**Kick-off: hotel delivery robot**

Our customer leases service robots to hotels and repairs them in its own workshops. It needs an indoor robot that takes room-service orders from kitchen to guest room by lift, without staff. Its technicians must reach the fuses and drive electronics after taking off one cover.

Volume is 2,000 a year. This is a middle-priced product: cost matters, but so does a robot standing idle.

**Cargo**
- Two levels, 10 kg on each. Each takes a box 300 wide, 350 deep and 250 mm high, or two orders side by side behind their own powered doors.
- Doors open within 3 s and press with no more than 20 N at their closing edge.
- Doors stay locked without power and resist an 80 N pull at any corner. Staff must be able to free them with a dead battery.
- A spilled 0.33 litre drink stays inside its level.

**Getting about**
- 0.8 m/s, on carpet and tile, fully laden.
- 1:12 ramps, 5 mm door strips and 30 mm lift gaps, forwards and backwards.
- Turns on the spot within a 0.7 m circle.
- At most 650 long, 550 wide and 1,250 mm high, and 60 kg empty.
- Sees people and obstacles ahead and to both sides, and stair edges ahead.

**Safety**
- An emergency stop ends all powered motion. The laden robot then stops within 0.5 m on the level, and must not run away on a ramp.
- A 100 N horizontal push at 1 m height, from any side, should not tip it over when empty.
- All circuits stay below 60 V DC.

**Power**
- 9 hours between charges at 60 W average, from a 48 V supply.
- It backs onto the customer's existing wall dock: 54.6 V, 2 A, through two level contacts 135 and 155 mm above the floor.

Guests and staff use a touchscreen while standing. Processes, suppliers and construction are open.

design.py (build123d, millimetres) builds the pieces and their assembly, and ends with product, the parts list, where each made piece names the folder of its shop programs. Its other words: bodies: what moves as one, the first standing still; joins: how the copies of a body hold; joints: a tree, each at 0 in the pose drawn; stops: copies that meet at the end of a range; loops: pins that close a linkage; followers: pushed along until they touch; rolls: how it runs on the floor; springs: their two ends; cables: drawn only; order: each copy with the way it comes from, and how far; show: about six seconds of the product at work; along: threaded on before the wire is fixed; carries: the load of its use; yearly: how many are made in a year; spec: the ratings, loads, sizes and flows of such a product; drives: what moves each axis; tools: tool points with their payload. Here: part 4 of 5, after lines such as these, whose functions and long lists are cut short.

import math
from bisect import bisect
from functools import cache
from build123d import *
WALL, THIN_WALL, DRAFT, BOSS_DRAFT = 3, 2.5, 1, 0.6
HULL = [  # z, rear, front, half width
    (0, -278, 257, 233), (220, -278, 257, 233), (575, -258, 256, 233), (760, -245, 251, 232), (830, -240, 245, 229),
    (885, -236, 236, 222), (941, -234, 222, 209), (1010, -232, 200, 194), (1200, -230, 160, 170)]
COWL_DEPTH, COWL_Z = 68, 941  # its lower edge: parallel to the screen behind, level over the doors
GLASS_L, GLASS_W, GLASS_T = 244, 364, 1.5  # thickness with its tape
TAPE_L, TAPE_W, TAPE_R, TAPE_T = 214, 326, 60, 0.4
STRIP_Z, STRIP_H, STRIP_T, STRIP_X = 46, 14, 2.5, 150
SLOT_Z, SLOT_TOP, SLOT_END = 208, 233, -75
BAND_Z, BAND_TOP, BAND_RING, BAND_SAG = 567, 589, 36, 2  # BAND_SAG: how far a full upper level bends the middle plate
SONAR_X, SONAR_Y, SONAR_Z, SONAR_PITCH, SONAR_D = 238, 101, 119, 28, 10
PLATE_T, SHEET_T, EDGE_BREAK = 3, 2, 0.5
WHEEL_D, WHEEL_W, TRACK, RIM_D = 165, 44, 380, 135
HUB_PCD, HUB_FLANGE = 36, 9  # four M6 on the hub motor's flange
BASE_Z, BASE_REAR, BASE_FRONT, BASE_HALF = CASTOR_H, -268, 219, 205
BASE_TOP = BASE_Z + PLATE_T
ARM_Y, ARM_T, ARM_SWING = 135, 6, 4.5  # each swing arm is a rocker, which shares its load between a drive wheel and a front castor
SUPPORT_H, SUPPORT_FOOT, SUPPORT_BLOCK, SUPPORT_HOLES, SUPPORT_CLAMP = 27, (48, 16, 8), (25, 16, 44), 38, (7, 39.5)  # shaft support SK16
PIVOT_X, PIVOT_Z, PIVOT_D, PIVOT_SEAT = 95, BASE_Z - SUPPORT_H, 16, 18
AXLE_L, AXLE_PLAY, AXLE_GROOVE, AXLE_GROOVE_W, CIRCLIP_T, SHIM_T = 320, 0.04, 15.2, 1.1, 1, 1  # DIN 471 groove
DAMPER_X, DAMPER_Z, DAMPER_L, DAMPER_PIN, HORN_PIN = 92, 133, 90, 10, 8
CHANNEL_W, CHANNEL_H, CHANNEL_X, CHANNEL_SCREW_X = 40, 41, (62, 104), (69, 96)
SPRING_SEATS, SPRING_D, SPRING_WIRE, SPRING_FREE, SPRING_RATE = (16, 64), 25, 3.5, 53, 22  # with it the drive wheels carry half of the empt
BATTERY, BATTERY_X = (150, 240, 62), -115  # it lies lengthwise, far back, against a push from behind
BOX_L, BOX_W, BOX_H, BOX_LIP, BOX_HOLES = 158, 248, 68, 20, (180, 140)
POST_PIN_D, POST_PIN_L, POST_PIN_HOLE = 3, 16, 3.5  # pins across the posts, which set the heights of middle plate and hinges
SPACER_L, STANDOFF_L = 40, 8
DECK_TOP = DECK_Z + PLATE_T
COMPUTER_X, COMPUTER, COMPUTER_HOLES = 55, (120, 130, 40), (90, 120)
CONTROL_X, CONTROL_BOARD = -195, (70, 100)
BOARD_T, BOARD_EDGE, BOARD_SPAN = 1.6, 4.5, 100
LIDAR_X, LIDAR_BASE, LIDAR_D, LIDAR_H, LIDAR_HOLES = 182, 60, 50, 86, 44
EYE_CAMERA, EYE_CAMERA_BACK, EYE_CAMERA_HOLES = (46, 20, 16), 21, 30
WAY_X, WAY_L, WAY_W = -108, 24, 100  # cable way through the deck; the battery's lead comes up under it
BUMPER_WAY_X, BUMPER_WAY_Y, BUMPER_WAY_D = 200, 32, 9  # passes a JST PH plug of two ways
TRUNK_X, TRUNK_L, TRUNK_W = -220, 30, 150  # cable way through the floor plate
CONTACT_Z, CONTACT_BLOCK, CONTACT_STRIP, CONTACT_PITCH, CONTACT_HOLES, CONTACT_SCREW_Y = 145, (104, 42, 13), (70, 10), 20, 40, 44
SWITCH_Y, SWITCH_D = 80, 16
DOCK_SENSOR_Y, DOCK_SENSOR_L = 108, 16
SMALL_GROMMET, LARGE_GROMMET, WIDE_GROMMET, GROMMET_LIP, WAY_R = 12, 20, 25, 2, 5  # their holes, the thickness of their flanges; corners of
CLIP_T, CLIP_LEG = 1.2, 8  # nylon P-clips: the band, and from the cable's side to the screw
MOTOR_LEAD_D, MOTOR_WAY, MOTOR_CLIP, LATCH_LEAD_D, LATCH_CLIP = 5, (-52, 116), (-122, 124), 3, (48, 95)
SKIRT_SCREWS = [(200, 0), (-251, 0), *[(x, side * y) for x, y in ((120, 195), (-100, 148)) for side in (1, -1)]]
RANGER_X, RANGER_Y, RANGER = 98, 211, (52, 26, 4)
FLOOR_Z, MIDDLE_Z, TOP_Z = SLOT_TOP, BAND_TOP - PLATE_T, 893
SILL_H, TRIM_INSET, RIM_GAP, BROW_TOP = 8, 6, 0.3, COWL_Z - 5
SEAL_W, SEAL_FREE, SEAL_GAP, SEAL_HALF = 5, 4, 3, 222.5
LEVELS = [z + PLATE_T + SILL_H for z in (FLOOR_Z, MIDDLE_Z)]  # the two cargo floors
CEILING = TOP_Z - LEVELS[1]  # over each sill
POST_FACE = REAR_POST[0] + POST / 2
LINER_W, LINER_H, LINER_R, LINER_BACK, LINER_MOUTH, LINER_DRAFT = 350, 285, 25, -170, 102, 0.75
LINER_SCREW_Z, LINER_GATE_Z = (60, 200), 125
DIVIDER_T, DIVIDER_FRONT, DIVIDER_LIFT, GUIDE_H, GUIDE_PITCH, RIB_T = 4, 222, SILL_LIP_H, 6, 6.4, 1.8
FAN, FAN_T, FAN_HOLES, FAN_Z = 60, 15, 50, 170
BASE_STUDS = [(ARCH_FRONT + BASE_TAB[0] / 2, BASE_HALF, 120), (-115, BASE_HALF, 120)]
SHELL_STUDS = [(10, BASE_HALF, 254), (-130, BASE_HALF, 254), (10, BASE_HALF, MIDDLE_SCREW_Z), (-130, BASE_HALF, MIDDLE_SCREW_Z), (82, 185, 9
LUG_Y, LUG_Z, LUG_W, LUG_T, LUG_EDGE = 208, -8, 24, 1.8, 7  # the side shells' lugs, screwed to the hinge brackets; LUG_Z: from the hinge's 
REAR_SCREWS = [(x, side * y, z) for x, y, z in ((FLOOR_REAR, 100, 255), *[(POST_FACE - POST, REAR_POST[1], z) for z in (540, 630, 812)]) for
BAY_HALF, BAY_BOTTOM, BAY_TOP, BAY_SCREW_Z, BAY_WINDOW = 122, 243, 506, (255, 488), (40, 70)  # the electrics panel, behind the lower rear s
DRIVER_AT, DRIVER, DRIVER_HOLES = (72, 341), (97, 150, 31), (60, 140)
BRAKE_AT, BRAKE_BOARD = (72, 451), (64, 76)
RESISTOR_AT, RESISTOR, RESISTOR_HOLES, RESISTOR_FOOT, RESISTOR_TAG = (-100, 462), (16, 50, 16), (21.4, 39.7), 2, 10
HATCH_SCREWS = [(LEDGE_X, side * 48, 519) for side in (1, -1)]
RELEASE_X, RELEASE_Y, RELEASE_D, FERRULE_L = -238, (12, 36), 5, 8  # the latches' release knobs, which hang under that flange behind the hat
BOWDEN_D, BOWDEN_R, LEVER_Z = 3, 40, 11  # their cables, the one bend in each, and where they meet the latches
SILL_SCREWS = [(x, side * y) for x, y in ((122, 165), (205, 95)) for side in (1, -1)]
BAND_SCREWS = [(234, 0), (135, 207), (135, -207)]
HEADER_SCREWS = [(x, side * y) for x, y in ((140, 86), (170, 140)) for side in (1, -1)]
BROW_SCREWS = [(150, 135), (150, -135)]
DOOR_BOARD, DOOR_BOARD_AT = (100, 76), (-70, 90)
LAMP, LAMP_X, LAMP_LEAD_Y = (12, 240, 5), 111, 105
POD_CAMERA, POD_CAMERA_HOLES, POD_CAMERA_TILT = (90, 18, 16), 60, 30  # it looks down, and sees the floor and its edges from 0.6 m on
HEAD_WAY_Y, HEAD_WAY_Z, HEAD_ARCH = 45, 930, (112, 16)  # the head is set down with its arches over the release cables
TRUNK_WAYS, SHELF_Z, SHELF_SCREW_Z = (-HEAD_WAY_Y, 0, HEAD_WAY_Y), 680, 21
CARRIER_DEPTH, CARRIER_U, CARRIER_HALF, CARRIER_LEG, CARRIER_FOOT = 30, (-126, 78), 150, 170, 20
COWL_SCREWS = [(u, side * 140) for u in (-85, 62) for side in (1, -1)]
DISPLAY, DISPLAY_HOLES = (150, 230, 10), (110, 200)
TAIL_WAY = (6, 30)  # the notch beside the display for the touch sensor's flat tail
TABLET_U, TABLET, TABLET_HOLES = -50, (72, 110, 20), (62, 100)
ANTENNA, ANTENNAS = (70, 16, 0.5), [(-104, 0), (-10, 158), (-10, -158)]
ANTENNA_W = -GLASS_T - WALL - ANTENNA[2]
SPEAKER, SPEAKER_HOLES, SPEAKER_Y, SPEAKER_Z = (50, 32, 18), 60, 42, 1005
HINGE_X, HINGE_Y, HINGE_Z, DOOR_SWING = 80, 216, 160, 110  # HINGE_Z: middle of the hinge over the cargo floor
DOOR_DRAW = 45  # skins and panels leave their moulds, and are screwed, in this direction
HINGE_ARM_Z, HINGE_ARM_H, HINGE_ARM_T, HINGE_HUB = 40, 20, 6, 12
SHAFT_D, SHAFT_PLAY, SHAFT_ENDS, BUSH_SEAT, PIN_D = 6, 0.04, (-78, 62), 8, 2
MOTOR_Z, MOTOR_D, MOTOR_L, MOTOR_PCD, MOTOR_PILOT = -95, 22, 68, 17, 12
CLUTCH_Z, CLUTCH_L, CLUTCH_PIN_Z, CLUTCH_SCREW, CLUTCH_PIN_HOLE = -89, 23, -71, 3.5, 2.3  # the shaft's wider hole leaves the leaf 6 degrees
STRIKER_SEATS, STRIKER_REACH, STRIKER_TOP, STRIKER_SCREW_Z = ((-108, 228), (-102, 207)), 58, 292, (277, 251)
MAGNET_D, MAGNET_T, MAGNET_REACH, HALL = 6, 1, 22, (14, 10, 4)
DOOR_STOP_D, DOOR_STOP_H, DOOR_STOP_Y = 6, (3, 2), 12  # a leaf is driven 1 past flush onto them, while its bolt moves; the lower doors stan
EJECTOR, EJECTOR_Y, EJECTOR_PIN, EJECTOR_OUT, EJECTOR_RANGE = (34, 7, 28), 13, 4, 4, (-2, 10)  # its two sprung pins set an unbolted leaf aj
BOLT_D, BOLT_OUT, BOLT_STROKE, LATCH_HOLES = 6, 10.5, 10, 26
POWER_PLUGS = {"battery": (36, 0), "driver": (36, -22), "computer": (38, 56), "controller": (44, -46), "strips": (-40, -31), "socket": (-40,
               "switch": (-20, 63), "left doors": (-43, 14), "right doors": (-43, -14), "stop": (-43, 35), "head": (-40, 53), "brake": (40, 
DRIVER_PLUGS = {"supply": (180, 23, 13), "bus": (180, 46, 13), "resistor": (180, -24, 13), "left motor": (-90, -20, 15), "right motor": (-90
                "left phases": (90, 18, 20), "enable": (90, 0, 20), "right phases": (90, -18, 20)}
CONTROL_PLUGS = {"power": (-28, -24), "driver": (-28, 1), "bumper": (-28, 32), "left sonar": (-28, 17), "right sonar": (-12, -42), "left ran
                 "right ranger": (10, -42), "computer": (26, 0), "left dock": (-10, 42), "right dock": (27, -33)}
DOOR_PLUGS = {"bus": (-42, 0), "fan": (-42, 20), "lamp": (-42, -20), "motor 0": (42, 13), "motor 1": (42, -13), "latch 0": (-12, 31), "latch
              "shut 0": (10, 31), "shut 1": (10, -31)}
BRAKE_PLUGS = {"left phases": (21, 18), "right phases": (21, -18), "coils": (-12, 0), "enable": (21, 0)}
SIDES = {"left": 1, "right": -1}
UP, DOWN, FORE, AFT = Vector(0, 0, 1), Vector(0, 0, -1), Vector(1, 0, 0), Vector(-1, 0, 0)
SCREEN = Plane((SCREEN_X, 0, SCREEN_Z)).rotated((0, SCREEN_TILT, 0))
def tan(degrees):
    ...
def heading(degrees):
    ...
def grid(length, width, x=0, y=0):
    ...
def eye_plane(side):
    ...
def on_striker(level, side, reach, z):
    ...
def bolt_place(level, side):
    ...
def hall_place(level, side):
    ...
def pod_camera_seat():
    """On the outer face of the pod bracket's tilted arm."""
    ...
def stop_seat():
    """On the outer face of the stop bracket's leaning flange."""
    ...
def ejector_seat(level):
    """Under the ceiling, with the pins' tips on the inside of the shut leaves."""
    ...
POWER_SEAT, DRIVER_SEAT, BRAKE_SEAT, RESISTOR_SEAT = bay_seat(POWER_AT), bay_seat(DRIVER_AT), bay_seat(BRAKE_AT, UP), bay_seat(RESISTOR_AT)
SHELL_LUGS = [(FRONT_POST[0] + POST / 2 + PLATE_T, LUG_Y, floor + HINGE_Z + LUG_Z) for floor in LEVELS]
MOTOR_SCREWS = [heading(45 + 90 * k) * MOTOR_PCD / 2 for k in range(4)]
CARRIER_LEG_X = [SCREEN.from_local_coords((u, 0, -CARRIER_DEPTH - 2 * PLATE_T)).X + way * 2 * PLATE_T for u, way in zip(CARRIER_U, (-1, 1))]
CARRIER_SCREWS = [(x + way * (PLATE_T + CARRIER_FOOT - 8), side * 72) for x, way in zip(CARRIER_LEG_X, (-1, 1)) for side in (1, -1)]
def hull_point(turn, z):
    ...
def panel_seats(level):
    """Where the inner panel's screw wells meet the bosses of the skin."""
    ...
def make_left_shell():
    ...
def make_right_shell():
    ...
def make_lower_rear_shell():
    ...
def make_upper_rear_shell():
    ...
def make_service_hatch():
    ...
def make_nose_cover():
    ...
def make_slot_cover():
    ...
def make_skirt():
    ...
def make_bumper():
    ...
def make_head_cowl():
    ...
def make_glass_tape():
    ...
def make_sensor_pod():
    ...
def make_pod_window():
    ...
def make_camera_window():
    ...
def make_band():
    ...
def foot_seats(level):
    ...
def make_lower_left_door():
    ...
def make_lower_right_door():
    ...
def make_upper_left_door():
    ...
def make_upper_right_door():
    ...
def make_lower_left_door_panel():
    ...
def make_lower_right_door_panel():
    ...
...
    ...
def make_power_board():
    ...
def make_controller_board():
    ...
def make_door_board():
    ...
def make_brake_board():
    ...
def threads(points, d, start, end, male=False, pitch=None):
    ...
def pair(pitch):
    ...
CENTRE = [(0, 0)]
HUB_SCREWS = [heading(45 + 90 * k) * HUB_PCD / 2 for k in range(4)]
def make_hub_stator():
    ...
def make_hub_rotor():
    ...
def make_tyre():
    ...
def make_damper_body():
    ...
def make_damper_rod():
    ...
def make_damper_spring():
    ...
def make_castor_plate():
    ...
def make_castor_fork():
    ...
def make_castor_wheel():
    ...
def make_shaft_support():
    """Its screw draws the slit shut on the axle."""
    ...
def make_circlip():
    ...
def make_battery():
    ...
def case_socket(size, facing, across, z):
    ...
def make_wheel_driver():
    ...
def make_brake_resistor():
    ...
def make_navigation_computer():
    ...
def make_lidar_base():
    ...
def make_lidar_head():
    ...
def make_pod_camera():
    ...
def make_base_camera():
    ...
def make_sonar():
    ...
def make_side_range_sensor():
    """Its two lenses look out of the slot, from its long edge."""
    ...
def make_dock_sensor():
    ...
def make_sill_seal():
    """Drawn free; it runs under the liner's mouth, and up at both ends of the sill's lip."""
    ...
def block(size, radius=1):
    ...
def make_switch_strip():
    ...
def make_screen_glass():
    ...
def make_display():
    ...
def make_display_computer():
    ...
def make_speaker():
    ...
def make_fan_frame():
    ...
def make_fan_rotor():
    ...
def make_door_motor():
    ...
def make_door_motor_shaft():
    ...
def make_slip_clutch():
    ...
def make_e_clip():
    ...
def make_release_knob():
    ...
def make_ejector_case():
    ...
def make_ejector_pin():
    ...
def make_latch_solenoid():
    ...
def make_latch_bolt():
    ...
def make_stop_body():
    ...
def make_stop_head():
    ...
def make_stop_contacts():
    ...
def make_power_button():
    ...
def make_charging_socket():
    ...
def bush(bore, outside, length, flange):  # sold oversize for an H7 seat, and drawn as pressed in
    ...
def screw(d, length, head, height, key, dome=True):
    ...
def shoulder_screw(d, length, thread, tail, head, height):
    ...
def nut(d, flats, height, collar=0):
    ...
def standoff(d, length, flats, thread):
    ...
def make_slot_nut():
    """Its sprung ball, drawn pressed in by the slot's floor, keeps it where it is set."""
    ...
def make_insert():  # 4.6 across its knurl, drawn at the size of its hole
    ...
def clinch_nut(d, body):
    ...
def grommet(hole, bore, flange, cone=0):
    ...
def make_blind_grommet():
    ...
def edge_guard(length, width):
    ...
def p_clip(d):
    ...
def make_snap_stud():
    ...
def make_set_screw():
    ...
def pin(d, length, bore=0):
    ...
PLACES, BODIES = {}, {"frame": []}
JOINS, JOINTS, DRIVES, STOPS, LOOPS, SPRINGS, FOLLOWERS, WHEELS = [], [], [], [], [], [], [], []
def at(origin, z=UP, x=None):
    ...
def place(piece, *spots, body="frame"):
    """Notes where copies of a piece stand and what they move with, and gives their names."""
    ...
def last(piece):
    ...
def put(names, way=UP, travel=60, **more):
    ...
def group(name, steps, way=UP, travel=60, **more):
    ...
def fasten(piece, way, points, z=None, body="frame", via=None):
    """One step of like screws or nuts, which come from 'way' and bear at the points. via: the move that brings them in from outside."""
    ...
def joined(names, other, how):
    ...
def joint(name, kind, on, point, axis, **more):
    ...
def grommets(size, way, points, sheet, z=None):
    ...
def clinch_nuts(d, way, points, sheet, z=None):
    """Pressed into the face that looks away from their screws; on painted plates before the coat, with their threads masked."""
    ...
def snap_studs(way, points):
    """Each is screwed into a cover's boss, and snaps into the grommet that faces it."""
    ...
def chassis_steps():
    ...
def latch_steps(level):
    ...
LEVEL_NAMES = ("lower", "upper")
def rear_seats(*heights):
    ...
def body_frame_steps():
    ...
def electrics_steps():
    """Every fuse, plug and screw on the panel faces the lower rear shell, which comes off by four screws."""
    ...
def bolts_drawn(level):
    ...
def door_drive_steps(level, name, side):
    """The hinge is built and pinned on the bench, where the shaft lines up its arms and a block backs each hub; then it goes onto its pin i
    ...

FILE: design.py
def head_steps():
    screen, below, under = SCREEN.location, -SCREEN.z_dir, -CARRIER_DEPTH - PLATE_T
    aerials = [Pos(u, v, ANTENNA_W) * Rot(0, 0, 0 if v else 90) for u, v in ANTENNAS]
    return [*group("head", [
        put(place("Head cowl", screen)),
        put(joined(place("Glass tape", screen * Pos(0, 0, -GLASS_T)), "Head cowl-1", "glue"), -below),
        put(joined(place("Screen glass", screen), "Glass tape-1", "glue"), -below),
        put(joined(place("Antenna", *[screen * spot for spot in aerials]), "Head cowl-1", "glue"), below, 80),
        *group("display unit", [
            put(place("Head carrier", screen)),
            clinch_nuts(4, UP, CARRIER_SCREWS[2:], "Head carrier-1", TOP_Z + 2 * PLATE_T),
            grommets("Large", AFT, [(CARRIER_LEG_X[0], y, HEAD_WAY_Z) for y in TRUNK_WAYS], "Head carrier-1"),
            put(place("Display", screen), -below),
            fasten("Screw M3x8", below, [SCREEN.from_local_coords((u, v, under)) for u, v in grid(*DISPLAY_HOLES)]),
            put(place("Display computer", screen * at((TABLET_U, 0, under), DOWN, FORE)), below, 30),
            fasten("Screw M3x8", below, [SCREEN.from_local_coords((u, v, under - 3)) for u, v in grid(*TABLET_HOLES, TABLET_U)]),
            put(place("Speaker", *[at((CARRIER_LEG_X[0], side * SPEAKER_Y, SPEAKER_Z), AFT, (0, 1, 0)) for side in (1, -1)]), AFT),
            fasten("Screw M3x8", AFT, [(CARRIER_LEG_X[0] - 3, side * SPEAKER_Y + y, SPEAKER_Z) for side in (1, -1) for y, _ in pair(SPEAKER_HOLES)])], below, 100),
        fasten("Screw 3.5x12", below, [SCREEN.from_local_coords((u, v, under)) for u, v in COWL_SCREWS])], UP, 200),
        fasten("Screw M4x8", UP, CARRIER_SCREWS[:2], TOP_Z + 2 * PLATE_T),
        fasten("Screw M4x8", DOWN, CARRIER_SCREWS[2:], TOP_Z)]


def side_shell_steps(name, side):
    """The shell's studs snap into the frame's grommets; two screws, reached through the jambs, and the rear shells' pegs keep it on."""
    inward = Vector(0, -side, 0)
    shell, studs = put(place(f"{name.title()} shell")), snap_studs(inward, [(x, side * y, z) for x, y, z in BASE_STUDS + SHELL_STUDS])
    return [*group(f"{name} shell with studs", [shell, studs], -inward, 130),
            put(place("Flange screw M3x8", *[at((x + LUG_T, side * y, z), FORE) for x, y, z in SHELL_LUGS]), FORE)]


def liner_steps(level):
    floor = LEVELS[level]
    fan = at((POST_FACE, 0, floor + FAN_Z), AFT, (0, 1, 0))
    return [*group(f"{LEVEL_NAMES[level]} liner", [
        put(place("Cargo liner", Pos(0, 0, floor))),
        put(place("Fan frame", fan) + place("Fan rotor", fan), AFT),
        fasten("Screw 3.5x22", AFT, [(POST_FACE - FAN_T, y, z) for y, z in grid(FAN_HOLES, FAN_HOLES, 0, floor + FAN_Z)])], FORE, 470, aside=bolts_drawn(1)),
        fasten("Screw M5x16", FORE, [(LINER_BACK + WALL, p.Y, p.Z) for p in rear_seats(*[floor + z for z in LINER_SCREW_Z])])]


def ejector_step(level):
    seat = ejector_seat(level)
    unit = joined(place("Ejector case", seat.location), ("Header-1", "Top plate-1")[level], "glue")
    for name, side in SIDES.items():
        leaf, spot = f"{LEVEL_NAMES[level]} {name}", seat.location * Pos(side * EJECTOR_Y, 0, 0)
        unit += place("Ejector pin", spot, body=f"{leaf} ejector")
        joint(f"{leaf} ejector", "slide", "frame", spot.position + FORE * (EJECTOR[2] - 3), FORE, range=list(EJECTOR_RANGE))
        FOLLOWERS.append({"joint": f"{leaf} ejector", "between": [last("Ejector pin"), f"{leaf.capitalize()} door-1"], "toward": 1})
    return put(unit, FORE)


def cargo_steps(level):
    floor = LEVELS[level]
    front = hull_point(0, BAND_TOP).X - TRIM_INSET - 0.15
    buffers = place(("Lower door stop", "Door stop")[level], *[at((front, side * DOOR_STOP_Y, floor - DOOR_STOP_D / 2), FORE) for side in (1, -1)])
    steps = [put(joined(place("Sill seal", Pos(LINER_MOUTH, 0, floor)), f"Cargo liner-{level + 1}", "glue"), FORE, 170),
             {"put": place("Sill", Pos(0, 0, floor - SILL_H)), "path": [[SEAL_FREE - SEAL_GAP, 0, 0], [0, 0, 40], [170, 0, 0]]},
             put(joined(buffers, last("Sill"), "glue"), FORE),
             fasten("Sealing screw M4x8", UP, SILL_SCREWS, floor - SILL_H + THIN_WALL, via=FORE * 170),
             put(joined(place("Cabin lamp", Pos(LAMP_X, 0, floor + CEILING - LAMP[2])), ("Header-1", "Top plate-1")[level], "glue"), DOWN),
             ejector_step(level)]
    divider = place("Divider", at((0, DIVIDER_T / 2, floor), (0, -1, 0), FORE))
    return [*steps, {"put": joined(joined(divider, last("Sill"), "rests"), f"Cargo liner-{level + 1}", "rests"), "path": [[0, 0, DIVIDER_LIFT + 0.4], [440, 0, 0]]}]


def door_steps(level, name, side):
    """On the bench the panel's rim is bonded all round to the skin's bare inside with two-part acrylic, and four screws clamp it: the leaf is a closed box, stiff against twist.
    It is screwed to the arms of the finished hinge from behind, with these swung open."""
    door, draw = f"{LEVEL_NAMES[level]} {name} door", heading(side * DOOR_DRAW)
    skin, panel = place(door.capitalize(), body=door) + place(f"{door.capitalize()} panel", body=door)
    feet = [Vector(p.X, side * p.Y, p.Z) for p in foot_seats(level)]
    return [
        *group(f"{door} leaf", [
            put([skin]),
            *group(f"{door} panel", [
                put(joined([panel], skin, "glue")),
                put(joined(place("Insert M3", *[at(p, -draw) for p in feet], body=door), panel, "press"), -draw, 25)], -draw, 200),
            fasten("Screw 3.5x10", -draw, [Vector(p.X, side * p.Y, p.Z) - draw * THIN_WALL for p in panel_seats(level)], body=door),
            put(place("Striker", at(on_striker(level, side, 0, STRIKER_TOP - PLATE_T), UP, draw), body=door), -draw),
            fasten("Screw 3.5x12", -draw, [on_striker(level, side, PLATE_T, z) for z in STRIKER_SCREW_Z], body=door),
            put(joined(place("Magnet", Pos(on_striker(level, side, MAGNET_REACH, STRIKER_TOP)), body=door), last("Striker"), "glue"))], draw, 200, aside=bolts_drawn(level)),
        fasten("Flange screw M3x12", -draw, [p - draw * HINGE_ARM_T for p in feet], body=door)]


ORDER = [
    *chassis_steps(),
    *body_frame_steps(),
    *electrics_steps(),
    *[step for level in (0, 1) for name, side in SIDES.items() for step in door_drive_steps(level, name, side)],
    put(place("Brow"), FORE, 170),
    put(place("Screw M4x8", *[Pos(x, y, TOP_Z + PLATE_T + THIN_WALL) for x, y in BROW_SCREWS])),
    *head_steps(),
    *liner_steps(0), *liner_steps(1),
    put(place("Band"), FORE, 170),
    fasten("Screw M4x8", DOWN, BAND_SCREWS, MIDDLE_Z - THIN_WALL, via=FORE * 170),
    *group("header", [put(place("Header")), *latch_steps(0)], path=[[0, 0, -30], [180, 0, 0]]),
    fasten("Screw M4x8", DOWN, HEADER_SCREWS, MIDDLE_Z - THIN_WALL, via=DOWN * 60),
    *cargo_steps(0), *cargo_steps(1),
    *[step for name, side in SIDES.items() for step in side_shell_steps(name, side)],
    *[step for level in (0, 1) for name, side in SIDES.items() for step in door_steps(level, name, side)],
    *group("skirt", [put(place("Skirt")), put(joined(place("Bumper switch strip"), "Skirt-1", "glue"), FORE, 150), put(joined(place("Bumper"), "Skirt-1", "glue"), FORE, 150)], DOWN, 130),
    fasten("Screw M4x8", DOWN, SKIRT_SCREWS, BASE_Z - THIN_WALL),
    put(place("Lower rear shell") + place("Upper rear shell"), AFT, 200),
    put(place("Service hatch"), AFT),
    fasten("Screw M5x8", AFT, [(x - THIN_WALL, y, z) for x, y, z in REAR_SCREWS + HATCH_SCREWS])]


# ================================================================ harness
HEAVY_CORE = 3.4  # 2.5 mm2


def cable(d, colour, *corners, start="frame", radius=None):
    """A lead through its corners, each of them rounded to the radius, or else to a little over three diameters."""
    points = [Vector(p) for p in corners]
    ways = [(b - a).normalized() for a, b in zip(points, points[1:])]
    through = [[start, list(points[0]), list(ways[0])]]
    for k, (p, before, after) in enumerate(zip(points[1:], ways, ways[1:])):
        lead = max((radius or 3.2 * d) * tan(before.get_angle(after) / 2), 2)
        through += [[start if k == 0 else "frame", list(q), list(way)] for q, way in ((p - before * lead, before), (p + after * lead, after))]
    return {"d": d, "finish": f"{colour} plastic", "through": [*through, ["frame", list(points[-1]), list(ways[-1])]]}


def twin(*corners, d=1.4, apart=(1, 1, 1)):
    """A red and a black core, side by side."""
    return [cable(d, colour, *[Vector(p) + Vector(apart) * shift for p in corners]) for colour, shift in (("red", 0.5), ("black", -0.5))]


def bay_plug(seat, spot, x):
    """A plug on one of the panel's boards, and the corner at x behind it."""
    p = seat.from_local_coords((*spot, STANDOFF_L + BOARD_T))
    return [p, (x, p.Y, p.Z)]


def power_plug(name, x):
    return bay_plug(POWER_SEAT, POWER_PLUGS[name], x)


def brake_plug(name, x):
    return bay_plug(BRAKE_SEAT, BRAKE_PLUGS[name], x)


def driver_plug(name, reach):
    """The corner at that reach from one of the wheel driver's sockets, and the socket."""
    socket = case_socket(DRIVER, *DRIVER_PLUGS[name])
    return [DRIVER_SEAT.from_local_coords(socket.offset(w).origin) for w in (reach, 0)]


def control_plug(name, z):
    x, y = CONTROL_PLUGS[name]
    return [(CONTROL_X + x, y, DECK_TOP + STANDOFF_L + BOARD_T), (CONTROL_X + x, y, z)]


def door_plug(name, side, z):
    x, y = DOOR_BOARD_AT[0] + DOOR_PLUGS[name][0], side * DOOR_BOARD_AT[1] - DOOR_PLUGS[name][1]
    return [(x, y, MIDDLE_Z - STANDOFF_L - BOARD_T), (x, y, z)]


def panel_cables():
    tags = [[RESISTOR_SEAT.from_local_coords((0, way * (RESISTOR[1] / 2 + RESISTOR_TAG + more), RESISTOR[2] / 2)) for more in (7, 0)] for way in (1, -1)]
    supply, (turn, chopper) = driver_plug("supply", 24), driver_plug("resistor", 32)
    cables = [
        *twin(*power_plug("driver", -244), (-244, supply[0].Y, supply[0].Z), *supply, d=HEAVY_CORE, apart=UP * 3.5),
        cable(3, "yellow", *power_plug("brake", -234), *brake_plug("coils", -234)[::-1]),
        cable(2, "white", chopper + UP * 1.5, turn + UP * 1.5, (-207, 20, 430), (-207, 78, 480), (-208, 78, tags[0][0].Z), *tags[0]),
        cable(2, "white", chopper + DOWN * 1.5, turn + Vector(0, 3, -1.5), (-208, 21, tags[1][0].Z), *tags[1])]
    for name, d, colour in (("left phases", 4.5, "black"), ("right phases", 4.5, "black"), ("enable", 2, "yellow")):
        socket = driver_plug(name, 8)
        cables.append(cable(d, colour, *brake_plug(name, -244), (-244, socket[0].Y, BRAKE_AT[1] - 20), *socket))
    return cables


def chassis_cables():
    computer_back, computer_front = COMPUTER_X - COMPUTER[0] / 2, COMPUTER_X + COMPUTER[0] / 2
    strip_z, screw_x, screw_y, bus = STRIP_Z + STRIP_H / 2, BASE_REAR - CONTACT_BLOCK[2] + WALL + 1.7, CONTACT_HOLES / 2, driver_plug("bus", 20)
    clip_y, clip_z = MOTOR_CLIP[1], BASE_TOP + CLIP_T + MOTOR_LEAD_D / 2
    cables = [
        *twin(*power_plug("battery", -251), (-251, 36, 300), (TRUNK_X, 24, 255), (TRUNK_X, 24, 212), (WAY_X, 0, 212), (WAY_X, 0, BASE_Z - BOX_H + SHEET_T + BATTERY[2]),
              d=HEAVY_CORE, apart=(0, 3.6, 0)),
        cable(3, "grey", *control_plug("driver", 250), (bus[0].X, bus[0].Y, 268), *bus),
        cable(4, "red", *power_plug("computer", -238), (-238, 52, 365), (-238, 52, 285), (TRUNK_X, 52, 255), (TRUNK_X, 52, 206), (-40, 52, 174), (-20, 45, 172), (computer_back, 45, 172)),
        cable(4.5, "grey", *power_plug("controller", -236), *control_plug("power", 255)[::-1]),
        cable(3, "grey", *control_plug("computer", 174), (WAY_X, -10, 174), (-40, 0, 174), (computer_back, 0, 174)),
        cable(4, "blue", (LIDAR_X - LIDAR_BASE / 2, 0, 165), (computer_front, 0, 165)),
        cable(3, "red", *power_plug("socket", -236), (-229, 68, 255), (-229, 68, 222), (-255, 60, 222), (-243, -SWITCH_Y, 222), (-243, -SWITCH_Y, CONTACT_Z),
              (BASE_REAR + PLATE_T + 7.5, -SWITCH_Y, CONTACT_Z)),
        cable(3, "red", *power_plug("switch", -236), (-236, 60, 375), (-236, 60, 285), (TRUNK_X, 60, 255), (TRUNK_X, 60, 214), (-238, SWITCH_Y, 190), (-238, SWITCH_Y, CONTACT_Z),
              (BASE_REAR + 20, SWITCH_Y, CONTACT_Z)),
        *[cable(2.5, colour, *[Vector(p) + UP * (z - CONTACT_Z) / 4 for p in power_plug("strips", x)], (x + 16, 62, 256), (x + 16, 62, 216), (x, screw_y, 195), (x, screw_y, z), (screw_x, screw_y, z))
          for colour, x, z in (("red", -247, CONTACT_Z + CONTACT_PITCH / 2), ("black", -243, CONTACT_Z - CONTACT_PITCH / 2))],
        cable(2.5, "grey", *control_plug("bumper", 180), (WAY_X, BUMPER_WAY_Y, 180), (WAY_X, BUMPER_WAY_Y, 138), (BUMPER_WAY_X, BUMPER_WAY_Y, 138),
              (BUMPER_WAY_X, BUMPER_WAY_Y, strip_z), (HULL[0][2] - 0.5, BUMPER_WAY_Y, strip_z))]
    for name, side in SIDES.items():
        eye, motor = eye_plane(side).offset(-EYE_CAMERA_BACK), driver_plug(f"{name} motor", 20)
        riser = [(-211, 66, 216), (-211, 66, motor[0].Z), *motor] if side > 0 else driver_plug(f"{name} motor", 61)
        cables += [
            cable(MOTOR_LEAD_D, "black", (0, side * (ARM_Y + 12), WHEEL_D / 2), (0, side * 106, WHEEL_D / 2), *[(MOTOR_WAY[0], side * MOTOR_WAY[1], z) for z in (WHEEL_D / 2, 128)],
                  (MOTOR_CLIP[0] + 12, side * clip_y, clip_z), (MOTOR_CLIP[0] - 22, side * clip_y, clip_z), (MOTOR_CLIP[0] - 22, side * clip_y, 216), *riser, start=f"{name} swing arm"),
            cable(2.5, "grey", *control_plug(f"{name} dock", 186), (-215, side * DOCK_SENSOR_Y, 186), (-241, side * DOCK_SENSOR_Y, 186), (-241, side * DOCK_SENSOR_Y, CONTACT_Z),
                  (BASE_REAR + DOCK_SENSOR_L, side * DOCK_SENSOR_Y, CONTACT_Z)),
            cable(3.5, "blue", eye.origin, eye.offset(-80).origin, (computer_front + 15, side * 42, 170), (computer_front, side * 42, 170)),
            cable(2.5, "grey", *control_plug(f"{name} sonar", 176), (-175, side * 20, 176), (WAY_X, side * 20, 176), (WAY_X, side * 20, 126), (WAY_X, side * 87, 126), (205, side * 87, 126),
                  (220, side * 87, SONAR_Z), (SONAR_X - 3, side * 87, SONAR_Z)),
            cable(2.5, "grey", *control_plug(f"{name} ranger", 192), (85, side * 70, 196), (RANGER_X, side * RANGER_Y, 196), (RANGER_X, side * RANGER_Y, SLOT_Z))]
    return cables


def door_cables(name, side):
    def sided(*corners):
        return [(x, side * y, z) for x, y, z in corners]
    low, high = (floor + HINGE_Z for floor in LEVELS)
    lower, upper, lower_hall, upper_hall = bolt_place(0, 1), bolt_place(1, 1), hall_place(0, 1) + UP * HALL[2] / 2, hall_place(1, 1) + UP * HALL[2] / 2
    fan_z, fan_x = LEVELS[side < 0] + FAN_Z, POST_FACE - FAN_T / 2
    clip_y, clip_z = LATCH_CLIP[1], TOP_Z + PLATE_T + CLIP_T + LATCH_LEAD_D / 2
    cables = [
        cable(5, "orange", *power_plug(f"{name} doors", -247), (-247, 30, 403 + 7 * side), *sided((TRUNK_X + 3, 4, 460), (TRUNK_X + 3, 4, 545), (-165, 35, 545)), *door_plug("bus", side, 545)[::-1]),
        cable(3, "grey", *door_plug("motor 0", side, 538), *sided((30, 150, 538), (30, HINGE_Y, 538), (30, HINGE_Y, low + MOTOR_Z - MOTOR_L + 4), (HINGE_X - 10, HINGE_Y, low + MOTOR_Z - MOTOR_L + 4))),
        cable(3, "grey", *door_plug("motor 1", side, 555), *sided((HINGE_X, 150, 555), (HINGE_X, HINGE_Y, 555), (HINGE_X, HINGE_Y, high + MOTOR_Z - MOTOR_L))),
        cable(LATCH_LEAD_D, "red", *door_plug("latch 0", side, 560), *sided((100, 40, 560), (160, lower.Y, 560), (lower.X - 8, lower.Y, 560))),
        cable(LATCH_LEAD_D, "red", *door_plug("latch 1", side, 553), *sided((-10, 160, 553), (-10, 214, 553), (-10, 214, 810), (-10, 178, 880), (-10, 178, 912), (-10, clip_y, 912),
              (20, clip_y, clip_z), (75, clip_y, clip_z), (105, clip_y, 912), (156, clip_y, 912), (156, upper.Y, 912), (upper.X - 8, upper.Y, 912))),
        cable(2, "green", *door_plug("shut 0", side, 547), *sided((20, 68, 547), (180, 68, 547), (195, lower_hall.Y, lower_hall.Z), lower_hall + AFT * HALL[0] / 2)),
        cable(2, "green", *door_plug("shut 1", side, 558), *sided((-4, 160, 558), (-4, 214, 558), (-4, 214, 810), (-4, 178, 880), (-4, 178, 905), (-4, 112, 905),
              (upper_hall.X, 112, upper_hall.Z), upper_hall + heading(90) * HALL[1] / 2)),
        cable(2, "yellow", *door_plug("fan", side, 551), *sided((-160, 58, 551), (fan_x, 58, 551), (fan_x, 58, fan_z), (fan_x, FAN / 2, fan_z))),
        cable(2, "yellow", *door_plug("lamp", side, 563 if side > 0 else 542), *(
            [(LAMP_X, LAMP_LEAD_Y, 563), (LAMP_X, LAMP_LEAD_Y, LEVELS[0] + CEILING)] if side > 0 else
            sided((-16, 160, 542), (-16, 214, 542), (-16, 214, 810), (-16, 178, 880), (-16, 178, 918), (-16, 130, 918), (LAMP_X, LAMP_LEAD_Y, 918), (LAMP_X, LAMP_LEAD_Y, TOP_Z))))]
    levers, ferrule = [bolt + Vector(-8, 0, PLATE_T + LEVER_Z) for bolt in (lower, upper)], BAY_TOP - PLATE_T + FERRULE_L
    releases = [[(RELEASE_X, RELEASE_Y[0], levers[0].Z)],
                [(RELEASE_X, RELEASE_Y[1], ferrule + 9), (TRUNK_X + 3, HEAD_WAY_Y - 4, SHELF_Z), (POST_FACE - 7, HEAD_WAY_Y - 5, levers[1].Z)]]
    return cables + [cable(BOWDEN_D, "white", *sided((RELEASE_X, y, ferrule), *way, lever), radius=BOWDEN_R)  # Bowden cables, which draw the bolts without power
                     for y, way, lever in zip(RELEASE_Y, releases, levers)]

def head_cables():
    def trunk(x, y, lane):
        return [(x, y, 820), (POST_FACE - 7, lane, 870), (POST_FACE - 7, lane, 898), (POST_FACE + 17, lane, HEAD_WAY_Z)]

    def tablet_port(u, v, drop):
        return [SCREEN.from_local_coords((TABLET_U + u, v, -CARRIER_DEPTH - PLATE_T - TABLET[2] - w)) for w in (drop, 0)]

    def on_screen(*corners):
        return [SCREEN.from_local_coords(p) for p in corners]
    (rear, front), seat, tail = CARRIER_LEG_X, pod_camera_seat(), (DISPLAY[0] + TAIL_WAY[0]) / 2
    contacts, arch_z = stop_seat().offset(-39), TOP_Z + PLATE_T + HEAD_ARCH[1] / 2
    return [
        cable(4, "red", *power_plug("head", -240), (-240, 100, 415), (TRUNK_X - 4, HEAD_WAY_Y, 450), *trunk(TRUNK_X - 4, HEAD_WAY_Y, HEAD_WAY_Y),
              (rear + 25, HEAD_WAY_Y, HEAD_WAY_Z), *tablet_port(0, 35, 25)),
        cable(5, "blue", (COMPUTER_X - COMPUTER[0] / 2, -24, 172), (-25, -24, 172), (-55, -24, 200), (TRUNK_X - 4, 12, 200), (TRUNK_X - 4, 12, 350), (TRUNK_X - 4, -8, 390), (TRUNK_X - 4, -8, 460),
              (TRUNK_X - 4, 0, 485), (TRUNK_X - 4, 0, 560), (TRUNK_X + 2, -HEAD_WAY_Y - 3, 610), (TRUNK_X - 1, -HEAD_WAY_Y - 3, 660), *trunk(TRUNK_X - 1, -HEAD_WAY_Y - 3, -HEAD_WAY_Y - 1),
              (rear + 25, -HEAD_WAY_Y, HEAD_WAY_Z), *tablet_port(0, -35, 25)),
        cable(5, "yellow", *power_plug("stop", -248), (-248, 70, 440), (TRUNK_X + 1, HEAD_WAY_Y + 4, 475), *trunk(TRUNK_X + 1, HEAD_WAY_Y + 4, HEAD_WAY_Y + 6),
              *[contacts.from_local_coords((y, 4)) for y in (HEAD_WAY_Y + 6, 19)]),
        cable(3.5, "blue", seat.origin, *[seat.from_local_coords((y, 0, -14)) for y in (0, 28)], (front + 45, 12, COWL_Z), (front + 15, 10, arch_z), (20, 10, arch_z), *tablet_port(20, 0, 25)),  # from an angled plug
        cable(1, "white", *on_screen((TABLET_U + TABLET[0] / 2, 0, -42), (25, 0, -42), (25, 0, -GLASS_T - DISPLAY[2]))),
        cable(1, "orange", *on_screen((tail, 0, TAPE_T - GLASS_T), (tail, 0, -20), (38, 0, -20), (38, 0, -49), (TABLET_U + TABLET[0] / 2, 0, -49))),
        *[cable(1.4, "black", *on_screen((u, v, ANTENNA_W), (u, v, -22), (12, lane, -22), (12, lane, -44), (TABLET_U + TABLET[0] / 2, lane, -44)))
          for (u, v), lane in zip(ANTENNAS, (20, 36, -36))],
        *[cable(2, "yellow", (rear - 9, side * 25, SPEAKER_Z - SPEAKER[1] / 2), (rear - 9, side * 25, 970), (rear - 12, side * 4, HEAD_WAY_Z), (rear + 15, side * 4, HEAD_WAY_Z),
                *tablet_port(-20, side * 12, 20)) for side in (1, -1)]]


def copies(piece, shape):
    return [spot * shape for spot in PLACES[piece]]


if __name__ == "__main__":
    assembly = Compound(children=[
        *copies("Left shell", make_left_shell()),  # Left shell
        *copies("Right shell", make_right_shell()),  # Right shell
        *copies("Lower rear shell", make_lower_rear_shell()),  # Lower rear shell
        *copies("Upper rear shell", make_upper_rear_shell()),  # Upper rear shell
        *copies("Service hatch", make_service_hatch()),  # Service hatch
        *copies("Nose cover", make_nose_cover()),  # Nose cover
        *copies("Slot cover", make_slot_cover()),  # Slot cover
        *copies("Skirt", make_skirt()),  # Skirt
        *copies("Bumper", make_bumper()),  # Bumper
        *copies("Head cowl", make_head_cowl()),  # Head cowl
        *copies("Sensor pod", make_sensor_pod()),  # Sensor pod
        *copies("Pod window", make_pod_window()),  # Pod window
        *copies("Camera window", make_camera_window()),  # Camera window
        *copies("Band", make_band()),  # Band
        *copies("Lower left door", make_lower_left_door()),  # Lower left door
        *copies("Lower right door", make_lower_right_door()),  # Lower right door
        *copies("Upper left door", make_upper_left_door()),  # Upper left door
        *copies("Upper right door", make_upper_right_door()),  # Upper right door
        *copies("Lower left door panel", make_lower_left_door_panel()),  # Lower left door panel
        *copies("Lower right door panel", make_lower_right_door_panel()),  # Lower right door panel
        *copies("Upper left door panel", make_upper_left_door_panel()),  # Upper left door panel
        *copies("Upper right door panel", make_upper_right_door_panel()),  # Upper right door panel
        *copies("Hinge arm", make_hinge_arm()),  # Hinge arm
        *copies("Door shaft", make_door_shaft()),  # Door shaft
        *copies("Left hinge bracket", make_left_hinge_bracket()),  # Left hinge bracket
        *copies("Right hinge bracket", make_right_hinge_bracket()),  # Right hinge bracket
        *copies("Motor plate", make_motor_plate()),  # Motor plate
        *copies("Striker", make_striker()),  # Striker
        *copies("Cargo liner", make_cargo_liner()),  # Cargo liner
        *copies("Divider", make_divider()),  # Divider
        *copies("Sill", make_sill()),  # Sill
        *copies("Header", make_header()),  # Header
        *copies("Brow", make_brow()),  # Brow
        *copies("Base plate", make_base_plate()),  # Base plate
        *copies("Suspension bracket", make_suspension_bracket()),  # Suspension bracket
        *copies("Swing arm", make_swing_arm()),  # Swing arm
        *copies("Arm hub", make_arm_hub()),  # Arm hub
        *copies("Castor seat", make_castor_seat()),  # Castor seat
        *copies("Pivot axle", make_pivot_axle()),  # Pivot axle
        *copies("Battery box", make_battery_box()),  # Battery box
        *copies("Battery pad", make_battery_pad()),  # Battery pad
        *copies("Battery side pad", make_battery_side_pad()),  # Battery side pad
        *copies("Chassis post", make_chassis_post()),  # Chassis post
        *copies("Front post", make_front_post()),  # Front post
        *copies("Rear post", make_rear_post()),  # Rear post
        *copies("Deck", make_deck()),  # Deck
        *copies("Lidar plate", make_lidar_plate()),  # Lidar plate
        *copies("Floor plate", make_floor_plate()),  # Floor plate
        *copies("Middle plate", make_middle_plate()),  # Middle plate
        *copies("Top plate", make_top_plate()),  # Top plate
        *copies("Head carrier", make_head_carrier()),  # Head carrier
        *copies("Electrics panel", make_electrics_panel()),  # Electrics panel
        *copies("Cable shelf", make_cable_shelf()),  # Cable shelf
        *copies("Glass tape", make_glass_tape()),  # Glass tape
        *copies("Pod bracket", make_pod_bracket()),  # Pod bracket
        *copies("Stop bracket", make_stop_bracket()),  # Stop bracket
        *copies("Contact block", make_contact_block()),  # Contact block
        *copies("Charging strip", make_charging_strip()),  # Charging strip
        *copies("Power board", make_power_board()),  # Power board
        *copies("Controller board", make_controller_board()),  # Controller board
        *copies("Door board", make_door_board()),  # Door board
        *copies("Brake board", make_brake_board()),  # Brake board
        *copies("Hub motor stator", make_hub_stator()),  # Hub motor stator
        *copies("Hub motor rotor", make_hub_rotor()),  # Hub motor rotor
        *copies("Tyre", make_tyre()),  # Tyre
        *copies("Damper body", make_damper_body()),  # Damper body
        *copies("Damper rod", make_damper_rod()),  # Damper rod
        *copies("Damper spring", make_damper_spring()),  # Damper spring
        *copies("Castor plate", make_castor_plate()),  # Castor plate
        *copies("Castor fork", make_castor_fork()),  # Castor fork
        *copies("Castor wheel", make_castor_wheel()),  # Castor wheel
        *copies("Shaft support", make_shaft_support()),  # Shaft support
        *copies("Axle shim", pin(22, SHIM_T, PIVOT_D + 0.1)),  # Axle shim
        *copies("Circlip", make_circlip()),  # Circlip
        *copies("Battery", make_battery()),  # Battery
        *copies("Wheel driver", make_wheel_driver()),  # Wheel driver
        *copies("Brake resistor", make_brake_resistor()),  # Brake resistor
        *copies("Navigation computer", make_navigation_computer()),  # Navigation computer
        *copies("Lidar base", make_lidar_base()),  # Lidar base
        *copies("Lidar head", make_lidar_head()),  # Lidar head
        *copies("Pod camera", make_pod_camera()),  # Pod camera
        *copies("Base camera", make_base_camera()),  # Base camera
        *copies("Sonar", make_sonar()),  # Sonar
        *copies("Side range sensor", make_side_range_sensor()),  # Side range sensor
        *copies("Dock sensor", make_dock_sensor()),  # Dock sensor
        *copies("Bumper switch strip", make_switch_strip()),  # Bumper switch strip
        *copies("Screen glass", make_screen_glass()),  # Screen glass
        *copies("Display", make_display()),  # Display
        *copies("Display computer", make_display_computer()),  # Display computer
        *copies("Speaker", make_speaker()),  # Speaker
        *copies("Antenna", block(ANTENNA)),  # Antenna
        *copies("Cabin lamp", block(LAMP)),  # Cabin lamp
        *copies("Fan frame", make_fan_frame()),  # Fan frame
        *copies("Fan rotor", make_fan_rotor()),  # Fan rotor
        *copies("Door motor", make_door_motor()),  # Door motor
        *copies("Door motor shaft", make_door_motor_shaft()),  # Door motor shaft
        *copies("Slip clutch", make_slip_clutch()),  # Slip clutch
        *copies("Hall switch", block(HALL)),  # Hall switch
        *copies("Magnet", pin(MAGNET_D, MAGNET_T)),  # Magnet
        *copies("Latch solenoid", make_latch_solenoid()),  # Latch solenoid
        *copies("Latch bolt", make_latch_bolt()),  # Latch bolt
        *copies("Release knob", make_release_knob()),  # Release knob
        *copies("Ejector case", make_ejector_case()),  # Ejector case
        *copies("Ejector pin", make_ejector_pin()),  # Ejector pin
        *copies("Emergency stop body", make_stop_body()),  # Emergency stop body
        *copies("Emergency stop button", make_stop_head()),  # Emergency stop button
        *copies("Emergency stop nut", pin(29, 6, 22)),  # Emergency stop nut
        *copies("Emergency stop contacts", make_stop_contacts()),  # Emergency stop contacts
        *copies("Power button", make_power_button()),  # Power button
        *copies("Charging socket", make_charging_socket()),  # Charging socket
        *copies("Panel nut", nut(SWITCH_D, 19, 2.5)),  # Panel nut
        *copies("Arm bush", bush(PIVOT_D, PIVOT_SEAT, 12, 24)),  # Arm bush
        *copies("Door bush", bush(SHAFT_D, BUSH_SEAT, 4, 12)),  # Door bush
        *copies("Pivot screw", shoulder_screw(DAMPER_PIN, CHANNEL_W, 8, 13, 16, 7)),  # Pivot screw
        *copies("Horn screw", shoulder_screw(HORN_PIN, 16, 6, 11, 13, 5.5)),  # Horn screw
        *copies("Spring pin", pin(PIN_D, HINGE_HUB, 1.2)),  # Spring pin
        *copies("Post pin", pin(POST_PIN_D, POST_PIN_L, 1.8)),  # Post pin
        *copies("E-clip", make_e_clip()),  # E-clip
        *copies("Slot nut", make_slot_nut()),  # Slot nut
        *copies("Standoff", standoff(3, STANDOFF_L, 5.5, 6)),  # Standoff
        *copies("Deck spacer", standoff(4, SPACER_L, 7, 8)),  # Deck spacer
        *copies("Lock nut M8", nut(8, 13, 6.8, 2.4)),  # Lock nut M8
        *copies("Lock nut M6", nut(6, 10, 5.2, 1.8)),  # Lock nut M6
        *copies("Clinch nut M4", clinch_nut(4, 7.9)),  # Clinch nut M4
        *copies("Clinch nut M5", clinch_nut(5, 8.7)),  # Clinch nut M5
        *copies("Insert M3", make_insert()),  # Insert M3
        *copies("Small grommet", grommet(SMALL_GROMMET, 8, 16, cone=14)),  # Small grommet
        *copies("Large grommet", grommet(LARGE_GROMMET, 15, 25)),  # Large grommet
        *copies("Wide grommet", grommet(WIDE_GROMMET, 19, 29)),  # Wide grommet
        *copies("Blind grommet", make_blind_grommet()),  # Blind grommet
        *copies("Sill seal", make_sill_seal()),  # Sill seal
        *copies("Deck edge guard", edge_guard(WAY_L, WAY_W)),  # Deck edge guard
        *copies("Floor edge guard", edge_guard(TRUNK_L, TRUNK_W)),  # Floor edge guard
        *copies("Motor lead clip", p_clip(MOTOR_LEAD_D)),  # Motor lead clip
        *copies("Latch lead clip", p_clip(LATCH_LEAD_D)),  # Latch lead clip
        *copies("Lower door stop", pin(DOOR_STOP_D, DOOR_STOP_H[0])),  # Lower door stop
        *copies("Door stop", pin(DOOR_STOP_D, DOOR_STOP_H[1])),  # Door stop
        *copies("Snap stud", make_snap_stud()),  # Snap stud
        *copies("Set screw", make_set_screw()),  # Set screw
        *copies("Hub screw M6x14, thread lock", screw(6, 14, 10, 6, 5, dome=False)),  # Hub screw M6x14, thread lock
        *copies("Clamp screw M4x16", screw(4, 16, 7, 4, 3, dome=False)),  # Clamp screw M4x16
        *copies("Screw M6x20", screw(6, 20, 10.5, 3.3, 4)),  # Screw M6x20
        *copies("Screw M5x16", screw(5, 16, 9.5, 2.75, 3)),  # Screw M5x16
        *copies("Screw M5x8", screw(5, 8, 9.5, 2.75, 3)),  # Screw M5x8
        *copies("Screw M4x8", screw(4, 8, 7.6, 2.2, 2.5)),  # Screw M4x8
        *copies("Sealing screw M4x8", screw(4, 8, 8, 3, 2.5, dome=False)),  # Sealing screw M4x8
        *copies("Flange screw M3x12", screw(3, 12, 6.9, 1.65, 2)),  # Flange screw M3x12
        *copies("Flange screw M3x8", screw(3, 8, 6.9, 1.65, 2)),  # Flange screw M3x8
        *copies("Screw M3x8", screw(3, 8, 5.7, 1.65, 2)),  # Screw M3x8
        *copies("Screw M3x6", screw(3, 6, 5.7, 1.65, 2)),  # Screw M3x6
        *copies("Screw M2.5x6", screw(2.5, 6, 4.7, 1.4, 1.5)),  # Screw M2.5x6
        *copies("Screw 3.5x10", screw(3.5, 10, 6.6, 2.6, 2.5)),  # Screw 3.5x10
        *copies("Screw 3.5x12", screw(3.5, 12, 6.6, 2.6, 2.5)),  # Screw 3.5x12
        *copies("Screw 3.5x22", screw(3.5, 22, 6.6, 2.6, 2.5)),  # Screw 3.5x22
    ])


def made(folder, material, finish):
    return {"folder": folder, "material": material, "finish": finish}


def bought(name, material, finish, grams, **more):
    return {"bought": name, "material": material, "finish": finish, "grams": grams, **more}


HUB_MOTOR = "brushless hub motor 6.5 inch, 48 V, 5 N m, 180 rpm, with Hall sensors and 4096 count encoder"
PRELOAD = SPRING_RATE * (SPRING_FREE - SPRING_SEATS[1] + SPRING_SEATS[0])
DAMPER = f"coil-over spring damper, 90 between eyes, 9.5 stroke, {SPRING_RATE} N/mm, preload {PRELOAD} N, with rubber end buffers"
CASTOR = "quiet swivel castor for service robots, 75 mm polyurethane wheel, top plate 60 x 60, 100 high, 75 kg"
LIDAR = "lidar 270 degrees, 20 m, 12 V 3 W"
CABIN_FAN = "brushless fan 6015, 12 V 1.5 W"
DOOR_MOTOR = "planetary gear motor 22 mm, 12 V, 370 to 1, 20 rpm, 0.9 N m, with encoder and suppressor"
LATCH = "solenoid bolt 12 V 0.35 A, 10 mm stroke, 5 N, spring return, with bolt switch and release lever"
DOOR_EJECTOR = "twin push-out plunger for a pair of doors, 12 mm stroke, spring return, 1 to 2 N, self-adhesive"
STOP = "latching emergency stop switch for a 22 mm hole, two NC contacts, 10 A"
LEAVES = [f"{level} {side}" for level in LEVEL_NAMES for side in SIDES]

product = {
    "name": "Hotel delivery robot",
    "yearly": 2000,
    "pieces": {
        "Left shell": made("left_shell", "ABS", "white paint"),
        "Right shell": made("right_shell", "ABS", "white paint"),
        "Lower rear shell": made("lower_rear_shell", "ABS", "white paint"),
        "Upper rear shell": made("upper_rear_shell", "ABS", "white paint"),
        "Service hatch": made("service_hatch", "ABS", "white paint"),
        "Nose cover": made("nose_cover", "ABS", "white paint"),
        "Slot cover": made("slot_cover", "ABS", "white plastic"),
        "Skirt": made("skirt", "ABS", "black plastic"),
        "Bumper": made("bumper", "rubber EPDM", "black rubber"),
        "Head cowl": made("head_cowl", "ABS", "white paint"),
        "Sensor pod": made("sensor_pod", "ABS", "black plastic"),
        "Pod window": made("pod_window", "acrylic", "black plastic"),
        "Camera window": made("camera_window", "acrylic", "black plastic"),
        "Band": made("band", "ABS", "black plastic"),
        "Lower left door": made("lower_left_door", "ABS", "white paint"),
        "Lower right door": made("lower_right_door", "ABS", "white paint"),
        "Upper left door": made("upper_left_door", "ABS", "white paint"),
        "Upper right door": made("upper_right_door", "ABS", "white paint"),
        "Lower left door panel": made("lower_left_door_panel", "ABS", "white plastic"),
        "Lower right door panel": made("lower_right_door_panel", "ABS", "white plastic"),
        "Upper left door panel": made("upper_left_door_panel", "ABS", "white plastic"),
        "Upper right door panel": made("upper_right_door_panel", "ABS", "white plastic"),
        "Hinge arm": made("hinge_arm", "zinc", "zinc"),
        "Door shaft": made("door_shaft", "stainless steel 303", "stainless steel"),
        "Left hinge bracket": made("left_hinge_bracket", "mild steel S235", "zinc steel"),
        "Right hinge bracket": made("right_hinge_bracket", "mild steel S235", "zinc steel"),
        "Motor plate": made("motor_plate", "mild steel S235", "zinc steel"),
        "Striker": made("striker", "mild steel S235", "zinc steel"),
        "Cargo liner": made("cargo_liner", "ABS", "light grey plastic"),
        "Divider": made("divider", "ABS", "white plastic"),
        "Sill": made("sill", "ABS", "white plastic"),
        "Header": made("header", "ABS", "white plastic"),
        "Brow": made("brow", "ABS", "white plastic"),
        "Base plate": made("base_plate", "mild steel S235", "dark grey paint"),
        "Suspension bracket": made("suspension_bracket", "mild steel S235", "zinc steel"),
        "Swing arm": made("swing_arm", "mild steel S235", "zinc steel"),
        "Arm hub": made("arm_hub", "mild steel S235", "zinc steel"),
        "Castor seat": made("castor_seat", "mild steel S235", "zinc steel"),
        "Pivot axle": made("pivot_axle", "stainless steel 303", "stainless steel"),
        "Battery box": made("battery_box", "steel DC01", "zinc steel"),
        "Battery pad": made("battery_pad", "foam", "dark grey foam"),
        "Battery side pad": made("battery_side_pad", "foam", "dark grey foam"),
        "Chassis post": made("chassis_post", "aluminium 6063-T6", "aluminium"),
        "Front post": made("front_post", "aluminium 6063-T6", "aluminium"),
        "Rear post": made("rear_post", "aluminium 6063-T6", "aluminium"),
        "Deck": made("deck", "aluminium 5052-H32", "aluminium"),
        "Lidar plate": made("lidar_plate", "aluminium 5052-H32", "aluminium"),
        "Floor plate": made("floor_plate", "mild steel S235", "dark grey paint"),
        "Middle plate": made("middle_plate", "mild steel S235", "dark grey paint"),
        "Top plate": made("top_plate", "aluminium 5052-H32", "aluminium"),
        "Head carrier": made("head_carrier", "aluminium 5052-H32", "aluminium"),
        "Pod bracket": made("pod_bracket", "mild steel S235", "zinc steel"),
        "Stop bracket": made("stop_bracket", "mild steel S235", "yellow paint"),
        "Contact block": made("contact_block", "PA6-GF30 V0", "black plastic"),
        "Charging strip": made("charging_strip", "brass C260", "nickel"),
        "Electrics panel": made("electrics_panel", "aluminium 5052-H32", "aluminium"),
        "Cable shelf": made("cable_shelf", "aluminium 5052-H32", "aluminium"),
        "Glass tape": made("glass_tape", "foam", "dark grey foam"),
        "Power board": made("power_board", "FR4", "green"),
        "Controller board": made("controller_board", "FR4", "green"),
        "Door board": made("door_board", "FR4", "green"),
        "Brake board": made("brake_board", "FR4", "green"),
        "Hub motor stator": bought(HUB_MOTOR, "steel", "steel", 1150, threads=threads(HUB_SCREWS, 6, 0, HUB_FLANGE)),
        "Hub motor rotor": bought(HUB_MOTOR, "aluminium", "dark grey paint", 720),
        "Tyre": bought(HUB_MOTOR, "rubber", "black rubber", 330),
        "Damper body": bought(DAMPER, "steel", "blackened steel", 75),
        "Damper rod": bought(DAMPER, "steel", "chrome", 55),
        "Damper spring": bought(DAMPER, "spring steel", "red paint", 55),
        "Castor plate": bought(CASTOR, "zinc steel", "zinc steel", 110),
        "Castor fork": bought(CASTOR, "zinc steel", "zinc steel", 170),
        "Castor wheel": bought(CASTOR, "rubber", "dark grey rubber", 87),
        "Shaft support": bought("shaft support SK16", "aluminium", "aluminium", 40,
                                threads=[{"male": False, "d": 4, "pitch": 0.7, "from": [-0.75, 0, SUPPORT_CLAMP[1]], "to": [-SUPPORT_BLOCK[0] / 2, 0, SUPPORT_CLAMP[1]]}]),
        "Axle shim": bought("shim ring DIN 988 16 x 22 x 1", "steel", "steel", 1.4),
        "Circlip": bought("shaft circlip DIN 471 16 x 1, groove 15.2 x 1.1", "spring steel", "blackened steel", 0.76),
        "Battery": bought("lithium-ion battery 48 V 12 Ah with protection board, thermistor and fuse", "cells in a plastic case", "blue plastic", 4300),
        "Wheel driver": bought("two-channel hub servo driver 48 V, 2 x 15 A, CAN, with isolated enable input and brake chopper", "aluminium", "black paint", 430),
        "Brake resistor": bought("aluminium-housed wirewound resistor 22 ohm, size HS50", "aluminium", "aluminium", 32),
        "Navigation computer": bought("fanless computer 12 V 15 W with inertial unit", "aluminium", "aluminium", 720),
        "Lidar base": bought(LIDAR, "aluminium", "black paint", 180, threads=threads(grid(LIDAR_HOLES, LIDAR_HOLES), 3, 0, 8)),
        "Lidar head": bought(LIDAR, "PC", "black plastic", 50),
        "Pod camera": bought("stereo depth camera, USB 5 V 2 W", "aluminium", "dark grey paint", 50, threads=threads(pair(POD_CAMERA_HOLES), 3, 0, 8)),
        "Base camera": bought("short-range depth camera, USB 5 V 1 W", "aluminium", "dark grey paint", 25, threads=threads(pair(EYE_CAMERA_HOLES), 3, 0, 8)),
        "Sonar": bought("ultrasonic range sensor 40 kHz, 3.3 V", "FR4 and aluminium", "grey plastic", 9),
        "Side range sensor": bought("side-looking infrared proximity sensor 3.3 V, self-adhesive", "PC", "black plastic", 7),
        "Dock sensor": bought("infrared range sensor and dock beacon receiver, M16, 3.3 V", "PC", "black plastic", 8, threads=threads(CENTRE, SWITCH_D, 0, -DOCK_SENSOR_L, True, 1)),
        "Bumper switch strip": bought("ribbon switch 14 x 2.5 x 560 with 8k2 end resistor, self-adhesive", "rubber", "black rubber", 25),
        "Screen glass": bought("cover glass with touch sensor and USB controller on its tail, 364 x 244 x 1.1", "glass", "black plastic", 230),
        "Display": bought("LCD module 10.1 inch 1280 x 800, 3 W", "glass and steel", "#1546c8 plastic", 380, threads=threads(grid(*DISPLAY_HOLES), 3, -CARRIER_DEPTH, 8 - CARRIER_DEPTH)),
        "Display computer": bought("display computer 12 V 6 W with Wi-Fi, 4G, 900 MHz link and amplifier", "aluminium", "aluminium", 210),
        "Speaker": bought("boxed loudspeaker 4 ohm 3 W", "ABS", "black plastic", 35),
        "Antenna": bought("film antenna with lead, self-adhesive", "polyimide", "black plastic", 1.5),
        "Cabin lamp": bought("LED light bar 12 V 2 W, self-adhesive", "PC", "white plastic", 22),
        "Fan frame": bought(CABIN_FAN, "PBT", "black plastic", 24),
        "Fan rotor": bought(CABIN_FAN, "PBT", "dark grey plastic", 17),
        "Door motor": bought(DOOR_MOTOR, "steel", "steel", 92, threads=threads(MOTOR_SCREWS, 2.5, 0, -4)),
        "Door motor shaft": bought(DOOR_MOTOR, "steel", "steel", 3),
        "Slip clutch": bought("friction slip coupling 4 to 6 mm, set to 1.5 N m", "steel", "blackened steel", 36,
                              threads=[{"male": False, "d": 3, "pitch": 0.5, "from": [2, 0, CLUTCH_SCREW], "to": [8, 0, CLUTCH_SCREW]}]),
        "Hall switch": bought("Hall switch 3.3 V, 10 mT, flat case, self-adhesive", "PC", "black plastic", 1),
        "Magnet": {"bought": "MAGNET 6x1"},
        "Latch solenoid": bought(LATCH, "steel", "zinc steel", 42, threads=threads(pair(LATCH_HOLES), 3, 0, 6)),
        "Latch bolt": bought(LATCH, "steel", "nickel", 7),
        "Release knob": bought("twist-lock push-pull knob with M5 x 0.5 ferrule, on a lined 3 mm Bowden cable", "brass and PA6", "red plastic", 8,
                               threads=threads(CENTRE, RELEASE_D, 0, -FERRULE_L, True, 0.5)),
        "Ejector case": bought(DOOR_EJECTOR, "POM", "white plastic", 7),
        "Ejector pin": bought(DOOR_EJECTOR, "POM", "grey plastic", 0.4),
        "Emergency stop body": bought(STOP, "PA6", "yellow plastic", 14, threads=threads(CENTRE, 22, -13, -0.5, True, 1.5)),
        "Emergency stop button": bought(STOP, "PA6", "red plastic", 14),
        "Emergency stop nut": bought(STOP, "PA6", "grey plastic", 4, threads=threads(CENTRE, 22, 0, 6, False, 1.5)),
        "Emergency stop contacts": bought(STOP, "PA6", "grey plastic", 28),
        "Power button": bought("latching push switch 16 mm, 60 V 3 A", "stainless steel", "stainless steel", 18, threads=threads(CENTRE, SWITCH_D, 0, -20, True, 1)),
        "Charging socket": bought("GX16 panel socket, 3 pins, 125 V 7 A", "zinc alloy", "nickel", 12, threads=threads(CENTRE, SWITCH_D, 0, 11.5, True, 1)),
        "Panel nut": bought("thin panel nut M16x1, hexagon 19, 2.5 thick, brass", "brass", "nickel", 2.4, threads=threads(CENTRE, SWITCH_D, 0, 2.5, False, 1)),
        "Arm bush": bought("flanged plain bush 16 x 18 x 12, flange 24, plastic", "filled PA6", "dark grey plastic", 1.2),
        "Door bush": bought("flanged plain bush 6 x 8 x 4, flange 12, plastic", "filled PA6", "dark grey plastic", 0.2),
        "Pivot screw": bought("shoulder screw 10 x 40, M8, ISO 7379, 12.9", "alloy steel 12.9", "blackened steel", 39, threads=threads(CENTRE, 8, 0, -13, True)),
        "Horn screw": bought("shoulder screw 8 x 16, M6, ISO 7379, 12.9", "alloy steel 12.9", "blackened steel", 14, threads=threads(CENTRE, 6, 0, -11, True)),
        "Spring pin": bought("slotted spring pin ISO 8752 2 x 12", "spring steel", "blackened steel", 0.2),  # 2.3 across when free, drawn closed in its hole
        "Post pin": bought("slotted spring pin ISO 8752 3 x 16", "spring steel", "blackened steel", 0.6),  # 3.3 across when free, drawn closed in its hole
        "E-clip": {"bought": "DIN6799 5"},
        "Slot nut": bought("T-slot nut for profile 20, slot 6, M5, with sprung ball, steel", "mild steel", "zinc steel", 3, threads=threads(CENTRE, 5, 1.3, -3.7)),
        "Standoff": bought("hexagon standoff M3 x 8, male-female, brass", "brass", "brass", 1.7,
                           threads=threads(CENTRE, 3, 0, -6, True) + threads(CENTRE, 3, STANDOFF_L, STANDOFF_L - 6)),
        "Deck spacer": bought("hexagon standoff M4 x 40, male-female, brass", "brass", "brass", 14,
                              threads=threads(CENTRE, 4, 0, -8, True) + threads(CENTRE, 4, SPACER_L, SPACER_L - 8)),
        "Lock nut M8": {"bought": "ISO7040 M8"},
        "Lock nut M6": {"bought": "ISO7040 M6"},
        "Clinch nut M4": {"bought": "CLINCH M4"},
        "Clinch nut M5": {"bought": "CLINCH M5"},
        "Insert M3": {"bought": "INSERT M3x6"},
        "Small grommet": bought("push-in rubber grommet with a conical lip, for a 12 mm hole in 3 mm sheet, bore 8", "rubber", "black rubber", 1, flexible=True),
        "Large grommet": bought("rubber grommet for a 20 mm hole, 20 x 15, 3 mm panel", "rubber", "black rubber", 2.2, flexible=True),
        "Wide grommet": bought("rubber grommet for a 25 mm hole, 25 x 19, 3 mm panel", "rubber", "black rubber", 3, flexible=True),
        "Blind grommet": bought("push-in rubber grommet, blind, for a 12 mm hole in 3 mm sheet", "rubber", "black rubber", 1, flexible=True),
        "Sill seal": bought("closed-cell silicone foam strip 5 x 4, self-adhesive, cut to 475", "foam", "light grey foam", 3),
